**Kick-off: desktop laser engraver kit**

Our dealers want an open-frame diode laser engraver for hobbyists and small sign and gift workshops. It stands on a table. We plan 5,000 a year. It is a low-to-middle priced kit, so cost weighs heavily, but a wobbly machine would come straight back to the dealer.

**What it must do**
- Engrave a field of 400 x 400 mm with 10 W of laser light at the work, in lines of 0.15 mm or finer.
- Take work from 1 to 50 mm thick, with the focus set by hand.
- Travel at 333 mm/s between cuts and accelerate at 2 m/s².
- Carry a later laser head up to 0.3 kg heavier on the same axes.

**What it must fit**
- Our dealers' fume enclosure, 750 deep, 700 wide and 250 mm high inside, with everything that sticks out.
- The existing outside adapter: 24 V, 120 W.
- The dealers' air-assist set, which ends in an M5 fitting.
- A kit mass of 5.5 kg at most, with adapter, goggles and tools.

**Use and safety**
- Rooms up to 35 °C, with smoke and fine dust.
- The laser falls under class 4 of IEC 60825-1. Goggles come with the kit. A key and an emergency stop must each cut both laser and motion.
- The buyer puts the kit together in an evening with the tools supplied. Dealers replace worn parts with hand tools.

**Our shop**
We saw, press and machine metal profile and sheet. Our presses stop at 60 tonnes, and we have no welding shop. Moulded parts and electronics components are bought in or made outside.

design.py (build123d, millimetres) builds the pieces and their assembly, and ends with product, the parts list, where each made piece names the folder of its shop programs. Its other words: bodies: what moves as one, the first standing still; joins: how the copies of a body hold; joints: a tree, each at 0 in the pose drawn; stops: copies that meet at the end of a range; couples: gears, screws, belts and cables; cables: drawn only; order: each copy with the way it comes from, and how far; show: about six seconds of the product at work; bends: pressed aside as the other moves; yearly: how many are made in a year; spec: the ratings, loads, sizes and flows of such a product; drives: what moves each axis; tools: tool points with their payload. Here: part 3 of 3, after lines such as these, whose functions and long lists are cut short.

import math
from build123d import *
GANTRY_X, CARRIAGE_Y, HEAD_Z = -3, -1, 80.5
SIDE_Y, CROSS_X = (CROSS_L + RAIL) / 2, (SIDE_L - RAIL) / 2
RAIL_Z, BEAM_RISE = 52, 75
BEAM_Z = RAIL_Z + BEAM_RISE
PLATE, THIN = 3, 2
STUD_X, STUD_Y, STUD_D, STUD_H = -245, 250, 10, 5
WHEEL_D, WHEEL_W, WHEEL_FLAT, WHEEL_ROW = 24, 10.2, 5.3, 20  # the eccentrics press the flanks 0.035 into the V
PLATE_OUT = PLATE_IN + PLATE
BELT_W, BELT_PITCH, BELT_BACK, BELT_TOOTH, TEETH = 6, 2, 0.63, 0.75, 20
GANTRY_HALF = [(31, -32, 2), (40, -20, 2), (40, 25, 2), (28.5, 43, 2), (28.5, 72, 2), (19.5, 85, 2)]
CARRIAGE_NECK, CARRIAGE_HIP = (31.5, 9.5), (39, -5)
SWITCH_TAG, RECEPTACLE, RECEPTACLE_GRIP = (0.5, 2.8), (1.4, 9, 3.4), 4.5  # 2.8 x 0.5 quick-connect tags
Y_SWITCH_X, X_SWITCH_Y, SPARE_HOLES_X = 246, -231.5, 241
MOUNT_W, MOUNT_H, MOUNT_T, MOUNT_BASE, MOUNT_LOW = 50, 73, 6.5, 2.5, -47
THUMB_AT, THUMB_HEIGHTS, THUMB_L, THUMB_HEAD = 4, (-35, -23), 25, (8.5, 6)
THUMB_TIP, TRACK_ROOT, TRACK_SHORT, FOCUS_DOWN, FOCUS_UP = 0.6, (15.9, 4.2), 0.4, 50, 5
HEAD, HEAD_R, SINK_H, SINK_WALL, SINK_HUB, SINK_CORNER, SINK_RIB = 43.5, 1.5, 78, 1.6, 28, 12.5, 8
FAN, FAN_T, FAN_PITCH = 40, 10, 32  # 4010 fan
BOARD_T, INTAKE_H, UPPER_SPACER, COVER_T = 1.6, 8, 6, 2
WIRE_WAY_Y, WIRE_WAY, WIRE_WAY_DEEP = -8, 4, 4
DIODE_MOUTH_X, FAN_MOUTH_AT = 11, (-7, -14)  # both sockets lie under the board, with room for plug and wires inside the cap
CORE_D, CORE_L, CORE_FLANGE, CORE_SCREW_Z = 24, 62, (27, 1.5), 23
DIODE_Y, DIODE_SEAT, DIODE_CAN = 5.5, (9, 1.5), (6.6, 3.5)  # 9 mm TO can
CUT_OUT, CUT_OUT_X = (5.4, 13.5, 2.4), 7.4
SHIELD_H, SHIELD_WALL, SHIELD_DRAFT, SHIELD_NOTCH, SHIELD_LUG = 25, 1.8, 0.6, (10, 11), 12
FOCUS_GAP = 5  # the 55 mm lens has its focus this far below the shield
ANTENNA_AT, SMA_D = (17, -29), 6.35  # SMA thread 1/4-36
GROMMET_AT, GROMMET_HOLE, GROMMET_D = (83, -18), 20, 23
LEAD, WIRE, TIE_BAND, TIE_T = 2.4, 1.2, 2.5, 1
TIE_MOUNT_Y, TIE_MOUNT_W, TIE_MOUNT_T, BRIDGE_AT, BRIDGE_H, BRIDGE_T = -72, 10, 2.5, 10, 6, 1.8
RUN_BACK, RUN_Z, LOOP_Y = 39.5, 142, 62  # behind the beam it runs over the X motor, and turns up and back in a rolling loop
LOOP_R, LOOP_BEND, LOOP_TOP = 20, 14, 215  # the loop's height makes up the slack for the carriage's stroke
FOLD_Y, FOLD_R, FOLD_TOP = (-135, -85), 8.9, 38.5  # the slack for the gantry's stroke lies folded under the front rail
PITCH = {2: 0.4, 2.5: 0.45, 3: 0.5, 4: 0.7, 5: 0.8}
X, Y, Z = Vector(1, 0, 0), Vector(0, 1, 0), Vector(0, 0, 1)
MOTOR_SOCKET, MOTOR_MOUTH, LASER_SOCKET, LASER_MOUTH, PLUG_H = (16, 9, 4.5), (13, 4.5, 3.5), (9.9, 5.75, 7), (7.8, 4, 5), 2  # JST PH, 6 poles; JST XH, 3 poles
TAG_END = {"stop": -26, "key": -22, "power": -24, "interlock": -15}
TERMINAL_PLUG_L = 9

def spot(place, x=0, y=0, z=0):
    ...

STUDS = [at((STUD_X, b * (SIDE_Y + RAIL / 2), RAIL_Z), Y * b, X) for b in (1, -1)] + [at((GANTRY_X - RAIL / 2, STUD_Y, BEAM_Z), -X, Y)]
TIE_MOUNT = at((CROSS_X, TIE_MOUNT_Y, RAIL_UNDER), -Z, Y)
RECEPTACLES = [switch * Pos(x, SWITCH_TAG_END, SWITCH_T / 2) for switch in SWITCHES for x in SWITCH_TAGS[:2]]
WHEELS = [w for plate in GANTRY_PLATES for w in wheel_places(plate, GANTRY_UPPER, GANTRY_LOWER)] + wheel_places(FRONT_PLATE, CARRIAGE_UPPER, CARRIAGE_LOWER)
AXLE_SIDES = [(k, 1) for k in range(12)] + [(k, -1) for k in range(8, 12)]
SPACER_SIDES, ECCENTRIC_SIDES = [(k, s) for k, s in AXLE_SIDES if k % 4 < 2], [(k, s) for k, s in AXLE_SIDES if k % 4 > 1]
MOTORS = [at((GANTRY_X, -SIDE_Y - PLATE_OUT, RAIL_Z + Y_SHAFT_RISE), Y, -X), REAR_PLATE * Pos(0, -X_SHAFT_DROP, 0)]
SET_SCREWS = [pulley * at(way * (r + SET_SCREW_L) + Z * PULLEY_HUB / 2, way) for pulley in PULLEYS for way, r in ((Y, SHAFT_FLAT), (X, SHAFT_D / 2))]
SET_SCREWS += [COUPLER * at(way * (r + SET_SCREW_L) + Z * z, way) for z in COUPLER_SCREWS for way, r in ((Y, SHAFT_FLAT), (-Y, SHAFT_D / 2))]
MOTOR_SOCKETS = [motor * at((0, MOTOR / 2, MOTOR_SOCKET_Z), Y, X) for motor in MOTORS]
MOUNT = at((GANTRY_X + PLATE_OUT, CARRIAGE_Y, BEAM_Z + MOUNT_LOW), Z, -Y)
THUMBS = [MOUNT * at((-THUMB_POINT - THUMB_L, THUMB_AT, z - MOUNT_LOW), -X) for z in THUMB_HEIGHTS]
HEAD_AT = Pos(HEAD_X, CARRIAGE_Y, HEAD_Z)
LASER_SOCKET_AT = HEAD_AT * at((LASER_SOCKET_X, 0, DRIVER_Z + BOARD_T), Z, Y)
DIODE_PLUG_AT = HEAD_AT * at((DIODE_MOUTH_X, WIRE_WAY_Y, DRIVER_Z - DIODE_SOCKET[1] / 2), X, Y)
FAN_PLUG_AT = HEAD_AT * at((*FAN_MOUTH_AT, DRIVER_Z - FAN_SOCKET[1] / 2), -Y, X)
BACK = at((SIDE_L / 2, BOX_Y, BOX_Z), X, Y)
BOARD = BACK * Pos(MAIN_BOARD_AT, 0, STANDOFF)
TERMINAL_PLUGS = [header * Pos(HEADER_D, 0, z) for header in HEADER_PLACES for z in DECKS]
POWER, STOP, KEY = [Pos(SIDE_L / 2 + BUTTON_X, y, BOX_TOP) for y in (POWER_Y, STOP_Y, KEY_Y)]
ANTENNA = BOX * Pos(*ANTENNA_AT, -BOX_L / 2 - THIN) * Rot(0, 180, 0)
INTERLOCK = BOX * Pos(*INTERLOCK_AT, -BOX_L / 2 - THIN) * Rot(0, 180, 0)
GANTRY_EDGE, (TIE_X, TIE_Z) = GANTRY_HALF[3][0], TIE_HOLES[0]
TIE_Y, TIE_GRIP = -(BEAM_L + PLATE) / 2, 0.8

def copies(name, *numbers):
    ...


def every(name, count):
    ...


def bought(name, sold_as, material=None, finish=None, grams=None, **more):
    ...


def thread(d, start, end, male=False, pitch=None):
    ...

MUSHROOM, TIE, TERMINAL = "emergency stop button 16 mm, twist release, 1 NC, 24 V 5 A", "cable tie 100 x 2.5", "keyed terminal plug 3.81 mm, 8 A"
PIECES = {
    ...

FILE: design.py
    **bought("Head light pipe", "light pipe 2.4 x 6", "PC", "white plastic"), **bought("Box light pipe", "ribbed press-in light pipe 2.5 x 6, smoked", "PC", "#18181a plastic"),
    **bought("Terminal header", "two-deck terminal header 3.81 mm, 2 x 4 poles, 8 A, coded A and A", "PA6", "green plastic", 4),
    **bought("Signal header", "two-deck terminal header 3.81 mm, 2 x 4 poles, 8 A, coded B and C", "PA6", "green plastic", 4),
    **bought("Panel header", "two-deck terminal header 3.81 mm, 2 x 5 poles, 8 A, coded D and E", "PA6", "green plastic", 5),
    **bought("Terminal plug", f"{TERMINAL}, 4 poles, coded A", "PA6", "green plastic", 3), **bought("Switch lead plug", f"{TERMINAL}, 4 poles, coded B", "PA6", "green plastic", 3),
    **bought("Head lead plug", f"{TERMINAL}, 4 poles, coded C", "PA6", "green plastic", 3),
    **bought("Panel plug", f"{TERMINAL}, 5 poles, coded D", "PA6", "green plastic", 3.8), **bought("Button lead plug", f"{TERMINAL}, 5 poles, coded E", "PA6", "green plastic", 3.8),
    **bought("Grommet", "rubber grommet 16 x 20 x 2", "rubber", "black rubber"),
    **bought("Thermal pad", "thermal gap pad 20 x 30 x 5, 3 W/mK, Shore 00 30, one face self-adhesive", "silicone", "grey rubber", 9),
    **bought("Power button", "short metal push button M16, 1 NO, 24 V 3 A", "stainless steel 304", "stainless steel", 12, threads=[thread(16, (0, 0, 0), (0, 0, -14), True, 1)]),
    **bought("Stop switch", MUSHROOM, "PA6", "black plastic", 10, threads=[thread(16, (0, 0, 0), (0, 0, -10), True, 1)]), **bought("Stop mushroom", MUSHROOM, "PC", "#e8382c plastic", 3),
    **bought("Key switch", "panel key switch 12 mm, 2 positions, 24 V 5 A", "zinc", "chrome", 12, threads=[thread(12, (0, 0, 0), (0, 0, -12), True, 1)]),
    **bought("Button nut", "panel nut M16 x 1", "brass", "nickel", threads=[thread(16, (0, 0, 0), (0, 0, 3), pitch=1)]),
    **bought("Key switch nut", "panel nut M12 x 1", "brass", "nickel", threads=[thread(12, (0, 0, 0), (0, 0, 3), pitch=1)]),
    **bought("Interlock socket", "round push-pull panel socket M12 x 1, 2 poles, 24 V 5 A", "brass", "black nickel", 8, threads=[thread(12, (0, 0, 0), (0, 0, -10), True, 1)]),
    **bought("Interlock nut", "panel nut M12 x 1", "brass", "nickel", threads=[thread(12, (0, 0, 0), (0, 0, 3), pitch=1)]),
    **bought("Interlock plug", "round push-pull plug, 2 poles, 5 A, bridged", "PA6", "black plastic", 4),
    **bought("Antenna socket", "SMA bulkhead socket with coaxial lead", "brass", "gold", 3, threads=[thread(SMA_D, (0, 0, -THIN), (0, 0, 9), True, 0.706)]),
    **bought("Antenna nut", "SMA panel nut 1/4-36", "brass", "black nickel", threads=[thread(SMA_D, (0, 0, 0), (0, 0, 2.3), pitch=0.706)]),
    **bought("Antenna", "Wi-Fi whip antenna 2.4 GHz, SMA, folding", "TPE", "black plastic", 7, threads=[thread(SMA_D, (0, 0, 2.5), (0, 0, 9), pitch=0.706)]),
}


def rings(which, k):
    return copies(f"Wheel bearing {which} ring", 2 * k + 1, 2 * k + 2)


def distance_piece(k, side):
    return f"Wheel spacer-{SPACER_SIDES.index((k, side)) + 1}" if k % 4 < 2 else f"Eccentric-{ECCENTRIC_SIDES.index((k, side)) + 1}"


def axle(k):
    return f"Gantry axle-{k + 1}" if k < 8 else f"Carriage axle-{k - 7}"


def axle_parts(wheels):
    return [c for k in wheels for c in (axle(k), f"Lock nut-{k + 1}", f"Wheel shim-{k + 1}", *rings("inner", k), *[distance_piece(k, s) for j, s in AXLE_SIDES if j == k])]


BENCH_GLASS = [*every("Steering mirror", 3), "Wave plate-1", "Combining prism-1", *every("Concave lens", 2)]
HEADER_NAMES = ["Terminal header-1", "Signal header-1", "Panel header-1"]
PLUG_NAMES = [*every("Terminal plug", 2), "Switch lead plug-1", "Head lead plug-1", "Panel plug-1", "Button lead plug-1"]

BODIES = {
    "frame": ["Right rail-1"],
    "gantry": ["Beam-1", "Right gantry plate-1", "Left gantry plate-1", *every("Beam seat", 2), *every("Seat screw", 4), *axle_parts(range(8)), "Motor-1", "Motor socket-1", "Motor plug-1",
               *every("Y motor screw", 4), "End bearing outer ring-1", *every("Bearing screw", 2), *every("Y belt loop", 2), "X belt-1", *copies("Belt washer", 5, 6), *copies("Belt screw", 5, 6),
               "Slot nut-19", "Stop stud-3", "Stud screw-3", "Switch plate-2", *copies("Switch plate screw", 3, 4), "Home switch-2", "Home switch lever-2", *copies("Switch washer", 3, 4),
               *copies("Switch screw", 3, 4), *copies("Switch receptacle", 3, 4), "Gantry tie-1"],
    "Y shaft": ["Motor shaft-1", "Pulley-1", "Pulley-2", "Coupler-1", "Cross shaft-1", "End bearing inner ring-1", *copies("Set screw", 1, 2, 3, 4, 7, 8, 9, 10)],
    "carriage": ["Front carriage plate-1", "Rear carriage plate-1", *axle_parts(range(8, 12)), "Motor-2", "Motor socket-2", "Motor plug-2", *every("X motor screw", 4), "X belt loop-1",
                 *every("Axle washer", 4), "Head mount-1", *every("Mount screw", 6), "Carriage tie-1"],
    "X shaft": ["Motor shaft-2", "Pulley-3", *copies("Set screw", 5, 6)],
    "head": ["Head slide-1", *every("Slide screw", 3), "Heat sink-1", "Laser core-1", "Core screw-1", *every("Laser diode", 2), *every("Collimator", 2), *BENCH_GLASS, "Convex lens-1", "Thermal cut-out-1",
             "Lens barrel-1", "Focus lens-1", "Window-1", "Window ring-1", "Nozzle-1", "Air inlet-1", "Air port plug-1", "Shield-1", *every("Screw sleeve", 8), *every("Shield screw", 4), "Fan frame-1", "Head cap-1",
             "Driver board-1", *every("Upper spacer", 4), "Laser socket-1", "Laser plug-1", "Diode socket-1", "Diode plug-1", "Fan socket-1", "Fan plug-1", "Head cover-1", *every("Cover screw", 4), *every("Head light pipe", 2)],
    "fan": ["Fan rotor-1"],
    **{f"thumb screw {k}": [f"Thumb screw-{k}"] for k in (1, 2)},
    **{f"wheel {k + 1}": [f"Wheel tyre-{k + 1}", *rings("outer", k)] for k in range(12)},
}

# Screws at motors, pulleys, coupler, bearing, slide and core take thread locker, as does the air inlet before the shield goes on; those of cover and shield go in dry, as it crazes acrylic and PC. The wheel bolts have lock nuts
JOINS = [
    *[[ring, f"Wheel tyre-{k + 1}", "press"] for k in range(12) for ring in rings("outer", k)],
    *[[f"Foot cap-{k}", f"Foot-{k}", "press"] for k in range(1, 5)],
    ["End bearing inner ring-1", "Cross shaft-1", "press"],  # a push fit by hand, h6 in the ring
    *[[diode, "Laser core-1", "solder"] for diode in every("Laser diode", 2)],  # with tin-bismuth, in a jig that clocks the cans by their notches, junctions along y and half a turn apart, so that the link joins anode to cathode
    *[[part, "Laser core-1", "glue"] for part in [*every("Collimator", 2), *BENCH_GLASS, "Convex lens-1", "Thermal cut-out-1"]], ["Focus lens-1", "Lens barrel-1", "glue"],
    *[[f"{name} socket-1", "Driver board-1", "solder"] for name in ("Laser", "Diode", "Fan")],
    *[[pipe, "Head cover-1", "glue"] for pipe in every("Head light pipe", 2)], *[[pipe, "Box shell-1", "press"] for pipe in every("Box light pipe", 2)],
    *[[part, "Box back-1", "press"] for part in every("Clinch nut", 2) + every("Standoff", 4)],  # self-clinching: the sheet flows into their undercuts
    ["Thermal pad-1", "Box back-1", "glue"],  # by its own adhesive face; the board then presses on it
    *[[header, "Main board-1", "solder"] for header in HEADER_NAMES],
    ["Frame tie-1", "Tie mount-1", "tie"], ["Gantry tie-1", "Left gantry plate-1", "tie"], ["Carriage tie-1", "Rear carriage plate-1", "tie"],
    # Plugs hold by their contacts and a detent, and are pulled by hand
    *[[f"Motor plug-{k}", f"Motor socket-{k}", "press"] for k in (1, 2)], *[[f"{name} plug-1", f"{name} socket-1", "press"] for name in ("Laser", "Diode", "Fan")],
    ["Interlock plug-1", "Interlock socket-1", "press"],
    *[[plug, HEADER_NAMES[k // 2], "press"] for k, plug in enumerate(PLUG_NAMES)], *[[f"Switch receptacle-{k + 1}", f"Home switch-{k // 2 + 1}", "press"] for k in range(4)],
]


def way(place, axis=Z):
    """The direction of a place's axis in the product."""
    return [round(v, 4) for v in spot(place, *axis) - place.position]


def hinge(name, on, place):
    return {"name": name, "type": "hinge", "on": on, "moves": name, "at": list(place.position), "axis": way(place)}


# The gantry runs from the rear studs to the Y switch plate, the carriage from the X switch plate to its stud.
GANTRY_W = GANTRY_HALF[1][0]
Y_RANGE = [STUD_X + STUD_D / 2 + GANTRY_W - GANTRY_X, Y_SWITCH_X - GANTRY_W - GANTRY_X]
HIP_SLOPE = math.atan2(CARRIAGE_HIP[0] - CARRIAGE_NECK[0], CARRIAGE_NECK[1] - CARRIAGE_HIP[1])
STUD_REACH = CARRIAGE_NECK[0] + CARRIAGE_NECK[1] * math.tan(HIP_SLOPE) + STUD_D / 2 / math.cos(HIP_SLOPE)
X_RANGE = [X_SWITCH_Y + CARRIAGE_NECK[0] - CARRIAGE_Y, round(STUD_Y - STUD_REACH - CARRIAGE_Y, 1)]
DEGREES_PER_MM = 360 / (TEETH * BELT_PITCH)

JOINTS = [
    {"name": "Y", "type": "slide", "on": "frame", "moves": "gantry", "at": [GANTRY_X, 0, RAIL_Z], "axis": [1, 0, 0], "range": Y_RANGE},
    {"name": "X", "type": "slide", "on": "gantry", "moves": "carriage", "at": [GANTRY_X, CARRIAGE_Y, BEAM_Z], "axis": [0, 1, 0], "range": X_RANGE},
    {"name": "focus", "type": "slide", "on": "carriage", "moves": "head", "at": list(spot(MOUNT, 0, THUMB_AT, MOUNT_H / 2)), "axis": [0, 0, 1], "range": [-FOCUS_DOWN, FOCUS_UP],
     "after": {"thumb screw 1": 180, "thumb screw 2": 180}, "holds_by": ["Thumb screw-1", "Head slide-1"]},
    *[{**hinge(f"thumb screw {k + 1}", "carriage", place), "type": "screw", "pitch": PITCH[3], "range": [0, 19 * 360], "comes_out": True} for k, place in enumerate(THUMBS)],
    # The fan has its own motor and runs whenever the head has supply.
    hinge("Y shaft", "gantry", MOTORS[0]), hinge("X shaft", "carriage", MOTORS[1]), hinge("fan", "head", HEAD_AT * Pos(0, 0, SINK_H + FAN_T / 2)),
    *[hinge(f"wheel {k + 1}", "gantry" if k < 8 else "carriage", place) for k, place in enumerate(WHEELS)],
]

# Each open belt lies still and works as a rack, and Pulley-2 runs on Y belt-1 as Pulley-1 does on Y belt-2; a belt and its loop are one length
COUPLES = [
    {"follows": "Y shaft", "drive": "Y", "ratio": -DEGREES_PER_MM, "between": ["Pulley-1", "Y belt-2"], "belt": "Y belt loop-2"},
    {"follows": "X shaft", "drive": "X", "ratio": -DEGREES_PER_MM, "between": ["Pulley-3", "X belt-1"], "belt": "X belt loop-1"},
    *[{"follows": f"wheel {k + 1}", "drive": "Y" if k < 8 else "X", "between": [f"Wheel tyre-{k + 1}", ("Right rail-1", "Left rail-1", "Beam-1")[k // 4]], "friction": True} for k in range(12)],
]

def put(names, source=None, travel=30, **more):
    step = {"put": [names] if isinstance(names, str) else names, **more}
    return {**step, "from": list(source), "travel": travel} if source else step


def group(name, *steps):
    return {"group": name, "steps": list(steps)}


def wheel_group(k):
    out = Vector(way(WHEELS[k]))
    near, far = zip(rings("outer", k), rings("inner", k))
    return group(f"wheel {k + 1}", put(f"Wheel tyre-{k + 1}"), put(list(near), out, 10), put(f"Wheel shim-{k + 1}", -out, 12), put(list(far), -out, 10))


def pulley_steps(k, source):
    screws = [put(f"Set screw-{j + 1}", way(SET_SCREWS[j]), 10) for j in (2 * k - 2, 2 * k - 1)]
    return [put(f"Pulley-{k}", source, 40), *screws]


def wheel_steps(wheels, out):
    return [put([axle(k) for k in wheels], out, 40), put([distance_piece(k, 1) for k in wheels], -out, 40), *[put(f"@wheel {k + 1}", -out, 35) for k in wheels]]


def motor_group(k):
    return group(f"motor {k}", put([f"Motor-{k}", f"Motor shaft-{k}", f"Motor socket-{k}"]))


def seat_steps(k, out):
    return [put(f"Beam seat-{k}", -out, 10), put(copies("Seat screw", 2 * k - 1, 2 * k), -out, 10)]


def switch_steps(k):
    pair = (2 * k - 1, 2 * k)
    return [put(f"Switch plate-{k}", Z), put(copies("Switch plate screw", *pair), Z), put([f"Home switch-{k}", f"Home switch lever-{k}"], Z),
            put(copies("Switch washer", *pair), Z), put(copies("Switch screw", *pair), Z)]


def clamp_steps(numbers, out):
    return [put(copies("Belt washer", *numbers), out, 25), put(copies("Belt screw", *numbers), out)]


def stud_steps(k):
    return [put(f"Stop stud-{k}", way(STUDS[k - 1])), put(f"Stud screw-{k}", way(STUDS[k - 1]))]


ORDER = [
    *[wheel_group(k) for k in range(12)], motor_group(1), motor_group(2),
    group("X drive", put("@motor 2"), *pulley_steps(3, X)),
    group("carriage", put("Front carriage plate-1"), *wheel_steps(range(8, 12), X), put([distance_piece(k, -1) for k in range(8, 12)], -X, 20), put("Rear carriage plate-1", -X),
          put(every("Axle washer", 4), -X), put(copies("Lock nut", 9, 10, 11, 12), -X), put("@X drive", -X, 45), put(every("X motor screw", 4), X, 40), put("Head mount-1", X), put(every("Mount screw", 6), X)),
    group("left side", put("Left gantry plate-1"), put("@motor 1", -Y, 35), put(every("Y motor screw", 4), Y), *pulley_steps(1, Y), put("Coupler-1", Y), put("Set screw-7", Z, 10), put("Set screw-8", -Z, 10),
          *seat_steps(2, -Y), *wheel_steps(range(4, 8), -Y), put(copies("Lock nut", 5, 6, 7, 8), Y)),
    group("right side", put("Right gantry plate-1"), put(["End bearing outer ring-1", "End bearing inner ring-1"], Y), put(every("Bearing screw", 2), Y),
          *seat_steps(1, Y), *wheel_steps(range(4), Y), put(copies("Lock nut", 1, 2, 3, 4), -Y)),
    group("cross drive", put("Cross shaft-1"), *pulley_steps(2, Y)),
    group("gantry", put("Beam-1"), put("Slot nut-19", Y, 40), put("@carriage", -Y, 340), put("@left side", -Y, 50), put("@cross drive", Y, 550), put("@right side", Y, 40),
          put("Set screw-9", Z, 10), put("Set screw-10", -Z, 10), put(["X belt-1", "X belt loop-1"], in_place="threaded"), *clamp_steps([5], Y), *clamp_steps([6], -Y), *stud_steps(3), *switch_steps(2)),

    group("right rail", put("Right rail-1"), put("Slot nut-6", -X, 40), put("Slot nut-5", -X, 20), put("Slot nut-17", -X, 70)),
    group("left rail", put("Left rail-1"), put("Slot nut-10", -X, 40), put("Slot nut-9", -X, 20), put("Slot nut-18", -X, 70)),
    group("rear rail", put("Rear rail-1"), put(copies("Slot nut", 7, 8), Y, 45), put(copies("Slot nut", 11, 12), -Y, 45)),
    group("front rail", put("Front rail-1"), put("Slot nut-20", -Y, 200), put(copies("Slot nut", 3, 4), Y, 45), put(copies("Slot nut", 15, 16), -Y, 45), put("Tie mount-1", -Z), put("Tie mount screw-1", -Z)),

    # The harness is wired and tested beforehand; its far ends pass the grommet from the inside, one plug after the other.
    group("main board", put("Main board-1"), put(HEADER_NAMES, X), put(PLUG_NAMES, Y, 15)),
    group("box back", put("Box back-1"), put(every("Clinch nut", 2), X, 10), put(every("Standoff", 4), -X, 10), put("Grommet-1", X, 10), put("Thermal pad-1", X, 10), put("@main board", X), put(every("Board screw", 4), X)),
    group("right box end", put("Right box end-1"), put("Antenna socket-1", -Y), put("Antenna nut-1", Y), put("Interlock socket-1", Y), put("Interlock nut-1", -Y), put("Interlock plug-1", Y, 15)),
    group("control box", put("Box shell-1"), put(["Stop switch-1", "Stop mushroom-1"], Z, 35), put(["Power button-1", "Key switch-1"], Z, 35), put([*every("Button nut", 2), "Key switch nut-1"], path=[[0, 0, -26], [-40, 0, 0]]),
          put(every("Box light pipe", 2), Z, 10), put("@box back", Y, 200), put(every("Back screw", 3), -X),
          put("Left box end-1", -Y), put(copies("Box end screw", 1, 2, 3, 4), -Y), put("@right box end", Y), put(copies("Box end screw", 5, 6, 7, 8), Y)),

    group("barrel", put("Lens barrel-1"), put("Focus lens-1", Z), put("Window-1", -Z, 20), put("Window ring-1", -Z, 20), put("Nozzle-1", -Z, 20), put("Air inlet-1", -Y), put("Air port plug-1", -Y, 10)),
    group("laser core", put("Laser core-1"), put(every("Laser diode", 2), Z), put("Thermal cut-out-1", Z), put(every("Collimator", 2), path=[[0, 0, -5.55], [20, 0, 0]]), put("@barrel", -Z, 35), put("Convex lens-1", X, 20), put(BENCH_GLASS, X, 20)),
    group("driver", put("Driver board-1"), put("Laser socket-1", Z), put(["Diode socket-1", "Fan socket-1"], -Z), put("Diode plug-1", X, 15), put("Fan plug-1", -Y, 10)),
    group("cover", put("Head cover-1"), put(every("Head light pipe", 2), Z, 10)),
    group("head", put("Heat sink-1"), put("@laser core", -Z, 75), put("Core screw-1", -X), put("Head slide-1", -X), put(every("Slide screw", 3), -X), put(["Fan frame-1", "Fan rotor-1"], Z), put("Head cap-1", Z),
          put("@driver", Z), put(every("Upper spacer", 4), Z), put("@cover", Z), put(copies("Screw sleeve", 5, 6, 7, 8), Z), put(every("Cover screw", 4), Z, 45),
          put("Shield-1", -Z), put(every("Screw sleeve", 4), -Z), put(every("Shield screw", 4), -Z, 35)),

    put("@rear rail"), put("@right rail", Y), put("@left rail", -Y), put(copies("Corner bracket", 2, 3), -Z), put(copies("Bracket screw", 3, 4, 5, 6), -Z),
    put("@gantry", X, 380), put(copies("Slot nut", 2, 14), X, 40), put(copies("Slot nut", 1, 13), X, 20), put("@front rail", X), put(copies("Corner bracket", 1, 4), -Z), put(copies("Bracket screw", 1, 2, 7, 8), -Z),
    put(every("Foot", 4), -Z), put(every("Foot screw", 4), -Z, 50), put(every("Foot cap", 4), -Z),
    put(["Mirrored end plate-1", "End plate-2"], X), put(copies("End plate screw", 1, 4), X), put(["End plate-1", "Mirrored end plate-2"], -X), put(copies("End plate screw", 2, 3), -X),
    *[put([f"Y belt-{k}", f"Y belt loop-{k}"], in_place="threaded") for k in (1, 2)], *clamp_steps([1, 4], X), *clamp_steps([2, 3], -X),
    *stud_steps(1), *stud_steps(2), *switch_steps(1), put("@control box", X), put(every("Box screw", 2), -X), put("Antenna-1", Y),
    put("@head", Z, 110), put(every("Thumb screw", 2), Y), put([*every("Motor plug", 2), "Laser plug-1"], Z, 10),
    put(copies("Switch receptacle", 1, 2), X, 10), put(copies("Switch receptacle", 3, 4), -Y, 10),
    put(["Frame tie-1", "Gantry tie-1", "Carriage tie-1"], in_place="tied"),
]

# Supply: an outside adapter gives 24 V, 5 A to the barrel jack; then a 5 A fuse, the key switch, the stop and the interlock connector in series (Panel plug-1).
# 24 V behind the interlock: both TMC2226 drivers (1.4 A a phase of 2 A), and the switch for the head's supply (1.5 A). Key, stop or interlock cuts all of them.
# The processor reads this 24 V; once it has failed, the head's supply stays off until the power button is pressed.
# 5 V, 0.6 A from a step-down converter, and from that 3.3 V, 0.5 A for processor, tilt sensor, card, lamps and switch inputs.
# Y motor: Terminal plug-1, two pairs. X motor: Terminal plug-2, two pairs. Y and X home switches: Switch lead plug-1, a pair each, ending in receptacles.
# Head: Head lead plug-1, one pair for 24 V and ground, and one for the 5 V PWM signal, whose second core is a guard that is grounded in the box only.
# The beam fires on a high signal, so a lead that is open or shorted to ground is dark; the processor reads the line back, and cuts the head's supply if it differs.
# The driver board feeds the fan (24 V, Fan plug-1) and both diodes in series (2.9 A at 8.6 V, Diode plug-1); by the same plug, the thermal cut-out on the core lies in its controller's supply.
# Power button: Button lead plug-1, to an input of the processor. Antenna: a coaxial lead from the radio module.


def cable(d, points, first, last, finish="black rubber"):
    """points: body, place and, where it is set, direction; the cable runs smoothly through them, and leaves and arrives along first and last."""
    spots = [Vector(p[1]) for p in points]
    steps = [(b - a).normalized() for a, b in zip(spots, spots[1:])]
    ways = [first, *[(p[2] if p[2:] else a + b).normalized() for p, a, b in zip(points[1:], steps, steps[1:])], last]
    return {"d": d, "finish": finish, "through": [[p[0], [round(v, 1) for v in place], [round(v, 2) for v in w]] for p, place, w in zip(points, spots, ways)]}


def lane(stations, across, layer=0):
    """One lead of the flat harness; a station is body, middle, the direction of its width, and that of its layers."""
    return [(body, Vector(p) + (Vector(wide).normalized() * across + Vector(deep).normalized() * layer) * LEAD, Vector(wide).cross(Vector(deep))) for body, p, wide, deep in stations]


def on(body, origin, *points):
    return [(body, spot(origin, *p)) for p in points]


# The harness is 825 long from the frame's tie to the gantry's, and takes 760 at the rear stop.
# Behind the beam nothing holds it between the gantry's tie and the carriage's: the loop rolls back as the carriage goes left, and unrolls as it goes right.
# From the gantry's tie it is 520 to the carriage's tie and 535 to the head's plug; with their bends, these take 500 and 508 at the right stop.
# The motor's leads are the tighter branch of the sleeve, so a pull goes into the carriage's tie before it reaches the head's plug.
EXIT, HARNESS_X = spot(BACK, *GROMMET_AT), GANTRY_X - RUN_BACK
TO_TIE = [("frame", EXIT, Y, -Z), ("frame", (285, -43, 32), -X, -Z), ("frame", spot(TIE_MOUNT, BRIDGE_AT, 0, BRIDGE_H + LEAD), -X, -Z)]
FOLD = [("frame", (CROSS_X, y, FOLD_TOP - k * FOLD_R), -X, deep) for y, k, deep in ((FOLD_Y[0] + 15, 0, -Z), (FOLD_Y[0], 0, -Z), (FOLD_Y[0] - FOLD_R, 1, Y), (FOLD_Y[0], 2, Z), (FOLD_Y[1], 2, Z),
                                                                                    (FOLD_Y[1] + FOLD_R, 3, Y), (FOLD_Y[1], 4, -Z), (FOLD_Y[0], 4, -Z))]
TO_CORNER = [("frame", (284, -192, 27), Z, -X), ("frame", (305, -228, 23), Z, (-1, -0.2, 0)), ("frame", (306, -262, 18), Z, -X)]
BESIDE_RAIL = [("frame", (303, -288, 15), (0.4, -0.4, 1), (-0.7, 0.7, 0.4)), ("frame", (270, -294, 17), -Y, Z), ("gantry", (GANTRY_X + 8, -294, 17), -Y, Z), ("gantry", (GANTRY_X - 30, -294, 32), -Y, (0.8, 0, 0.6)),
               ("gantry", (GANTRY_X - 39, -294, 75), (-1, -1, 0), (1, -1, 0)), ("gantry", (GANTRY_X - GANTRY_EDGE - 2 * LEAD, TIE_Y, RAIL_Z + TIE_Z), -X, -Y)]
BEHIND_BEAM = [("gantry", (HARNESS_X + 2.5, -262, 136), -X, Z), ("gantry", (HARNESS_X + 1, -241, 138), -X, Z), ("carriage", (HARNESS_X, CARRIAGE_Y - 25, RUN_Z), -X, Z),
               ("carriage", (HARNESS_X, CARRIAGE_Y + LOOP_Y - LOOP_R, RUN_Z), -X, Z), ("carriage", (HARNESS_X, CARRIAGE_Y + LOOP_Y, RUN_Z + LOOP_R), -X, -Y)]
TO_GANTRY = TO_TIE + FOLD + TO_CORNER + BESIDE_RAIL
GANTRY_AT, CARRIAGE_AT = Pos(GANTRY_X, 0, 0), Pos(GANTRY_X, CARRIAGE_Y, 0)


def sleeve_strand(d, points):
    return cable(d, points, points[0][2].normalized(), points[-1][2].normalized())


def loop(across, *points):
    """One lead past the sleeve's end: on up the loop, then through places on the carriage, each with its direction."""
    rising = (across * -LEAD - RUN_BACK, LOOP_Y, LOOP_TOP - LOOP_BEND), Z
    return lane(BEHIND_BEAM, across) + [("carriage", spot(CARRIAGE_AT, *place), Vector(along)) for place, along in (rising, *points)]


def loop_to_motor(s):
    """Over the top and down to the rear plate, through the tie, and under the harness to the plug."""
    x, y, z = -PLATE_OUT - LEAD / 2, s * LEAD / 2, BEAM_Z + WHEEL_ROW
    return loop(s / 2 - 1, ((-30 - s, 50, LOOP_TOP), (0.5, -0.87, 0)), ((-23 - s, 38, LOOP_TOP - LOOP_BEND), -Z), ((-23 - s, 38, 186), -Z), ((-19 - s, 25, 173), (0.2, -1, 0)), ((x - 1 - s, 13 + y, 172), (0.1, -1, -0.1)),
                ((x, y, z + 12), -Z), ((x, y, z - 5), -Z), ((x - 9, y, z - 14), -X), ((x - 26, 2 * y, z - 9), -X)) + into_motor(1, 3 * s)


def loop_to_head(s):
    """Back along the top, and over the carriage into the plug."""
    top = loop(s / 2 + 1, ((-42 - s * LEAD / 2, LOOP_Y - LOOP_BEND, LOOP_TOP), -Y), ((-41 - s * LEAD / 2, 24, LOOP_TOP), (0.1, -1, 0)))
    return top + on("head", CARRIAGE_AT, (-14, -1.4 * s, LOOP_TOP - 2), (18, -1.4 * s, 203)) + on("head", LASER_SOCKET_AT, (-1.4 * s, 0, LASER_SOCKET[2] + PLUG_H))


def from_plug(k, y):
    return on("frame", TERMINAL_PLUGS[k], (TERMINAL_PLUG_L, y, 0))


def into_motor(k, x):
    return on(("gantry", "carriage")[k], MOTOR_SOCKETS[k], (x, 0, MOTOR_SOCKET[2] + PLUG_H))


def into_switch(k, tag):
    return on(("frame", "gantry")[k], RECEPTACLES[2 * k + tag], (0, RECEPTACLE_GRIP - RECEPTACLE[1], 0))


def to_driver(pole, lane_y):
    """From the plenum through the wire way, up beside the fan, and into a pole of the diode plug."""
    y, pole_y = WIRE_WAY_Y + lane_y, 2.5 * (1.5 - pole)
    return on("head", HEAD_AT, (12, y, 75.8), (18, y, 75.5), (21, y, 78.5), (21, y, 88.5), (18, (y + WIRE_WAY_Y + pole_y) / 2, 92.5)) + on("head", DIODE_PLUG_AT, (pole_y, 0, PLUG_H))


def to_tag(place, which, side):
    return on("frame", place, (0, 3 * side, TAG_END[which]))


CABLES = [
    *[cable(LEAD, from_plug(0, 3.8 * s) + lane(TO_GANTRY, s / 2 - 1, 0.5) + on("gantry", GANTRY_AT, (-29 - s, -287 - s, 133 + s), (-11 - s, -306 - s, 133 + s)) + into_motor(0, 3 * s), Y, -Z) for s in (1, -1)],
    *[cable(LEAD, from_plug(1, 3.8 * s) + lane(TO_GANTRY, s / 2 - 1, -0.5) + loop_to_motor(s), Y, -Z) for s in (1, -1)],
    *[cable(LEAD, from_plug(3, 3.8 * s) + lane(TO_GANTRY, s / 2 + 1, -0.5) + loop_to_head(s), Y, -Z) for s in (1, -1)],
    *[cable(WIRE, from_plug(2, 3.8 + 1.9 * s) + lane(TO_GANTRY, 0.6 + s / 4, 0.5) + on("gantry", GANTRY_AT, (-29, -283 + s, 136), (-8 + 3 * s, -285 + 2 * s, 141), (3 + 4 * s, -272, 143)) + into_switch(1, s < 0), Y, Y) for s in (1, -1)],
    *[cable(WIRE, from_plug(2, 1.9 * s - 3.8) + lane(TO_TIE, 1.5 + s / 4, 0.5) + on("frame", Pos(0, 0, 0.7 * s), (282.5, -90, 35), (282.5, -150, 35)) + lane(TO_CORNER, 1.5 + s / 4, 0.5)
            + on("frame", Pos(0, 1.5 * s, 0), (306.5, -277, 36), (306.5, -274, 59), (292, -266 + s, 68)) + into_switch(0, s < 0), Y, -X) for s in (1, -1)],
    cable(1.6, from_plug(4, -7.6) + on("frame", BOARD, (95, 8, 14), (86, 7, 22), (66, 7, 21), (60, 9, 14)) + to_tag(KEY, "key", 1), Y, Z, "red plastic"),
    cable(1.6, to_tag(KEY, "key", -1) + on("frame", BOARD, (44, 4, 13), (22, 3, 13)) + to_tag(STOP, "stop", 1), -Z, Z, "red plastic"),
    cable(1.6, from_plug(4, -3.8) + on("frame", BOARD, (98, 12, 14), (87, 10, 23), (60, 9, 23), (20, -1, 18), (6, 2, 13)) + to_tag(STOP, "stop", -1), Y, Z, "red plastic"),
    *[cable(WIRE, from_plug(5, 1.9 + 1.9 * s) + on("frame", BOARD, (94, 16 + s, 19), (84, 14 + s, 23), (50, 13 + s, 23), (0, -3 + s, 18), (-36, 1 + s, 14)) + to_tag(POWER, "power", s), Y, Z) for s in (1, -1)],
    *[cable(1.6, from_plug(4, 5.7 + 1.9 * s) + on("frame", BOARD, (94, 24.4 + 2.4 * s, 7)) + to_tag(INTERLOCK, "interlock", s), Y, Y, "red plastic") for s in (1, -1)],
    # The antenna's lead clicks on the U.FL socket that the radio module carries.
    cable(1.1, on("frame", BOARD, (-14, -5, BOARD_T + 3), (20, -16, 14), (58, -31, 11), (88, -31.5, 11)) + on("frame", ANTENNA, (0, 0, -11)), X, Y, "grey plastic"),
    *[cable(1, on("head", HEAD_AT, (1.27, s * DIODE_Y, CORE_L + 5.5), (4, s * 2.5 - 4, 73)) + to_driver(s < 0, 0.9 + 0.5 * s), Z, -X, "white plastic") for s in (1, -1)],
    cable(1, on("head", HEAD_AT, (-1.27, DIODE_Y, CORE_L + 5.5), (-1.27, 0, CORE_L + 11), (-1.27, -DIODE_Y, CORE_L + 5.5)), Z, -Z, "white plastic"),
    *[cable(0.8, on("head", HEAD_AT, (CUT_OUT_X - 0.6 * s, -5, CORE_L + CUT_OUT[2]), (7 - 0.6 * s, -7.5, 72.5)) + to_driver(2 + (s < 0), 0.4 * s - 1.1), Z, -X, "yellow plastic") for s in (1, -1)],
    *[cable(0.8, on("head", HEAD_AT, (FAN_MOUTH_AT[0] + 0.6 * s, -19.4, SINK_H + FAN_T), (FAN_MOUTH_AT[0] + 0.6 * s, -19.2, 92)) + on("head", FAN_PLUG_AT, (0.6 * s, 0, PLUG_H)), Z, Y, colour)
      for s, colour in ((1, "red plastic"), (-1, "black plastic"))],
    # The braided sleeves: round the front corner, beside the left rail, and behind the beam
    *[sleeve_strand(6, lane(stations, across)) for stations in (FOLD + TO_CORNER, BESIDE_RAIL[1:5]) for across in (-1.5, 0, 1.5)],
    *[sleeve_strand(4, lane(BEHIND_BEAM[1:], across)) for across in (-1.4, 0, 1.4)],
]

product = {
    "name": "Open-frame laser engraver, 10 W",
    "yearly": 5000,
    "pieces": PIECES,
    "bodies": BODIES,
    "joins": JOINS,
    "joints": JOINTS,
    "stops": [{"joint": "Y", "at": Y_RANGE[0], "between": ["Left gantry plate-1", "Stop stud-2"]}, {"joint": "Y", "at": Y_RANGE[1], "between": ["Left gantry plate-1", "Switch plate-1"]},
              {"joint": "X", "at": X_RANGE[0], "between": ["Rear carriage plate-1", "Switch plate-2"]}, {"joint": "X", "at": X_RANGE[1], "between": ["Rear carriage plate-1", "Stop stud-3"]}],
    "couples": COUPLES,
    # The switch levers are hinged and sprung inside their bought cases
    "bends": [["Home switch lever-1", "Left gantry plate-1"], ["Home switch lever-2", "Rear carriage plate-1"]],
    # At the drivers' 1.4 A a motor holds 0.35 N m and gives 0.21 at 500 rpm: 54 and 33 N on the pitch radius of 6.37. One belt is rated 26 N.
    # With the heaviest head, at 2 m/s2 and with the wheels' drag, Y takes 11 N and X 7 N.
    "drives": [{"joint": "Y", "by": ["Motor-1", "Motor shaft-1"], "rated": 33, "peak": 54, "speed": 333}, {"joint": "X", "by": ["Motor-2", "Motor shaft-2"], "rated": 26, "peak": 54, "speed": 333}],
    "tools": [{"on": "Nozzle-1", "at": list(spot(HEAD_AT, z=-SHIELD_H - FOCUS_GAP)), "payload_kg": 0.3}],  # what the heaviest head adds
    "cables": CABLES,
    "order": ORDER,
    "show": [{"move": {"thumb screw 1": 180, "thumb screw 2": 180}, "seconds": 0.3}, {"move": {"focus": -45}, "seconds": 0.6}, {"move": {"thumb screw 1": 0, "thumb screw 2": 0}, "seconds": 0.3},
             {"move": {"Y": 190, "X": -185}, "seconds": 1}, {"light": True, "seconds": 0.2}, {"move": {"X": 190, "fan": 3600}, "seconds": 1.9, "steady": True}, {"move": {"Y": -180, "fan": 7200}, "seconds": 1.9, "steady": True},
             {"move": {"Y": 0, "X": 0}, "seconds": 1.3}],
    "spec": {"size": [642, 602, None], "mates": [["Left gantry plate-1", "NEMA 17"], ["Rear carriage plate-1", "NEMA 17"]], "grams": 4849, "volts": 24, "watts": 120},
}
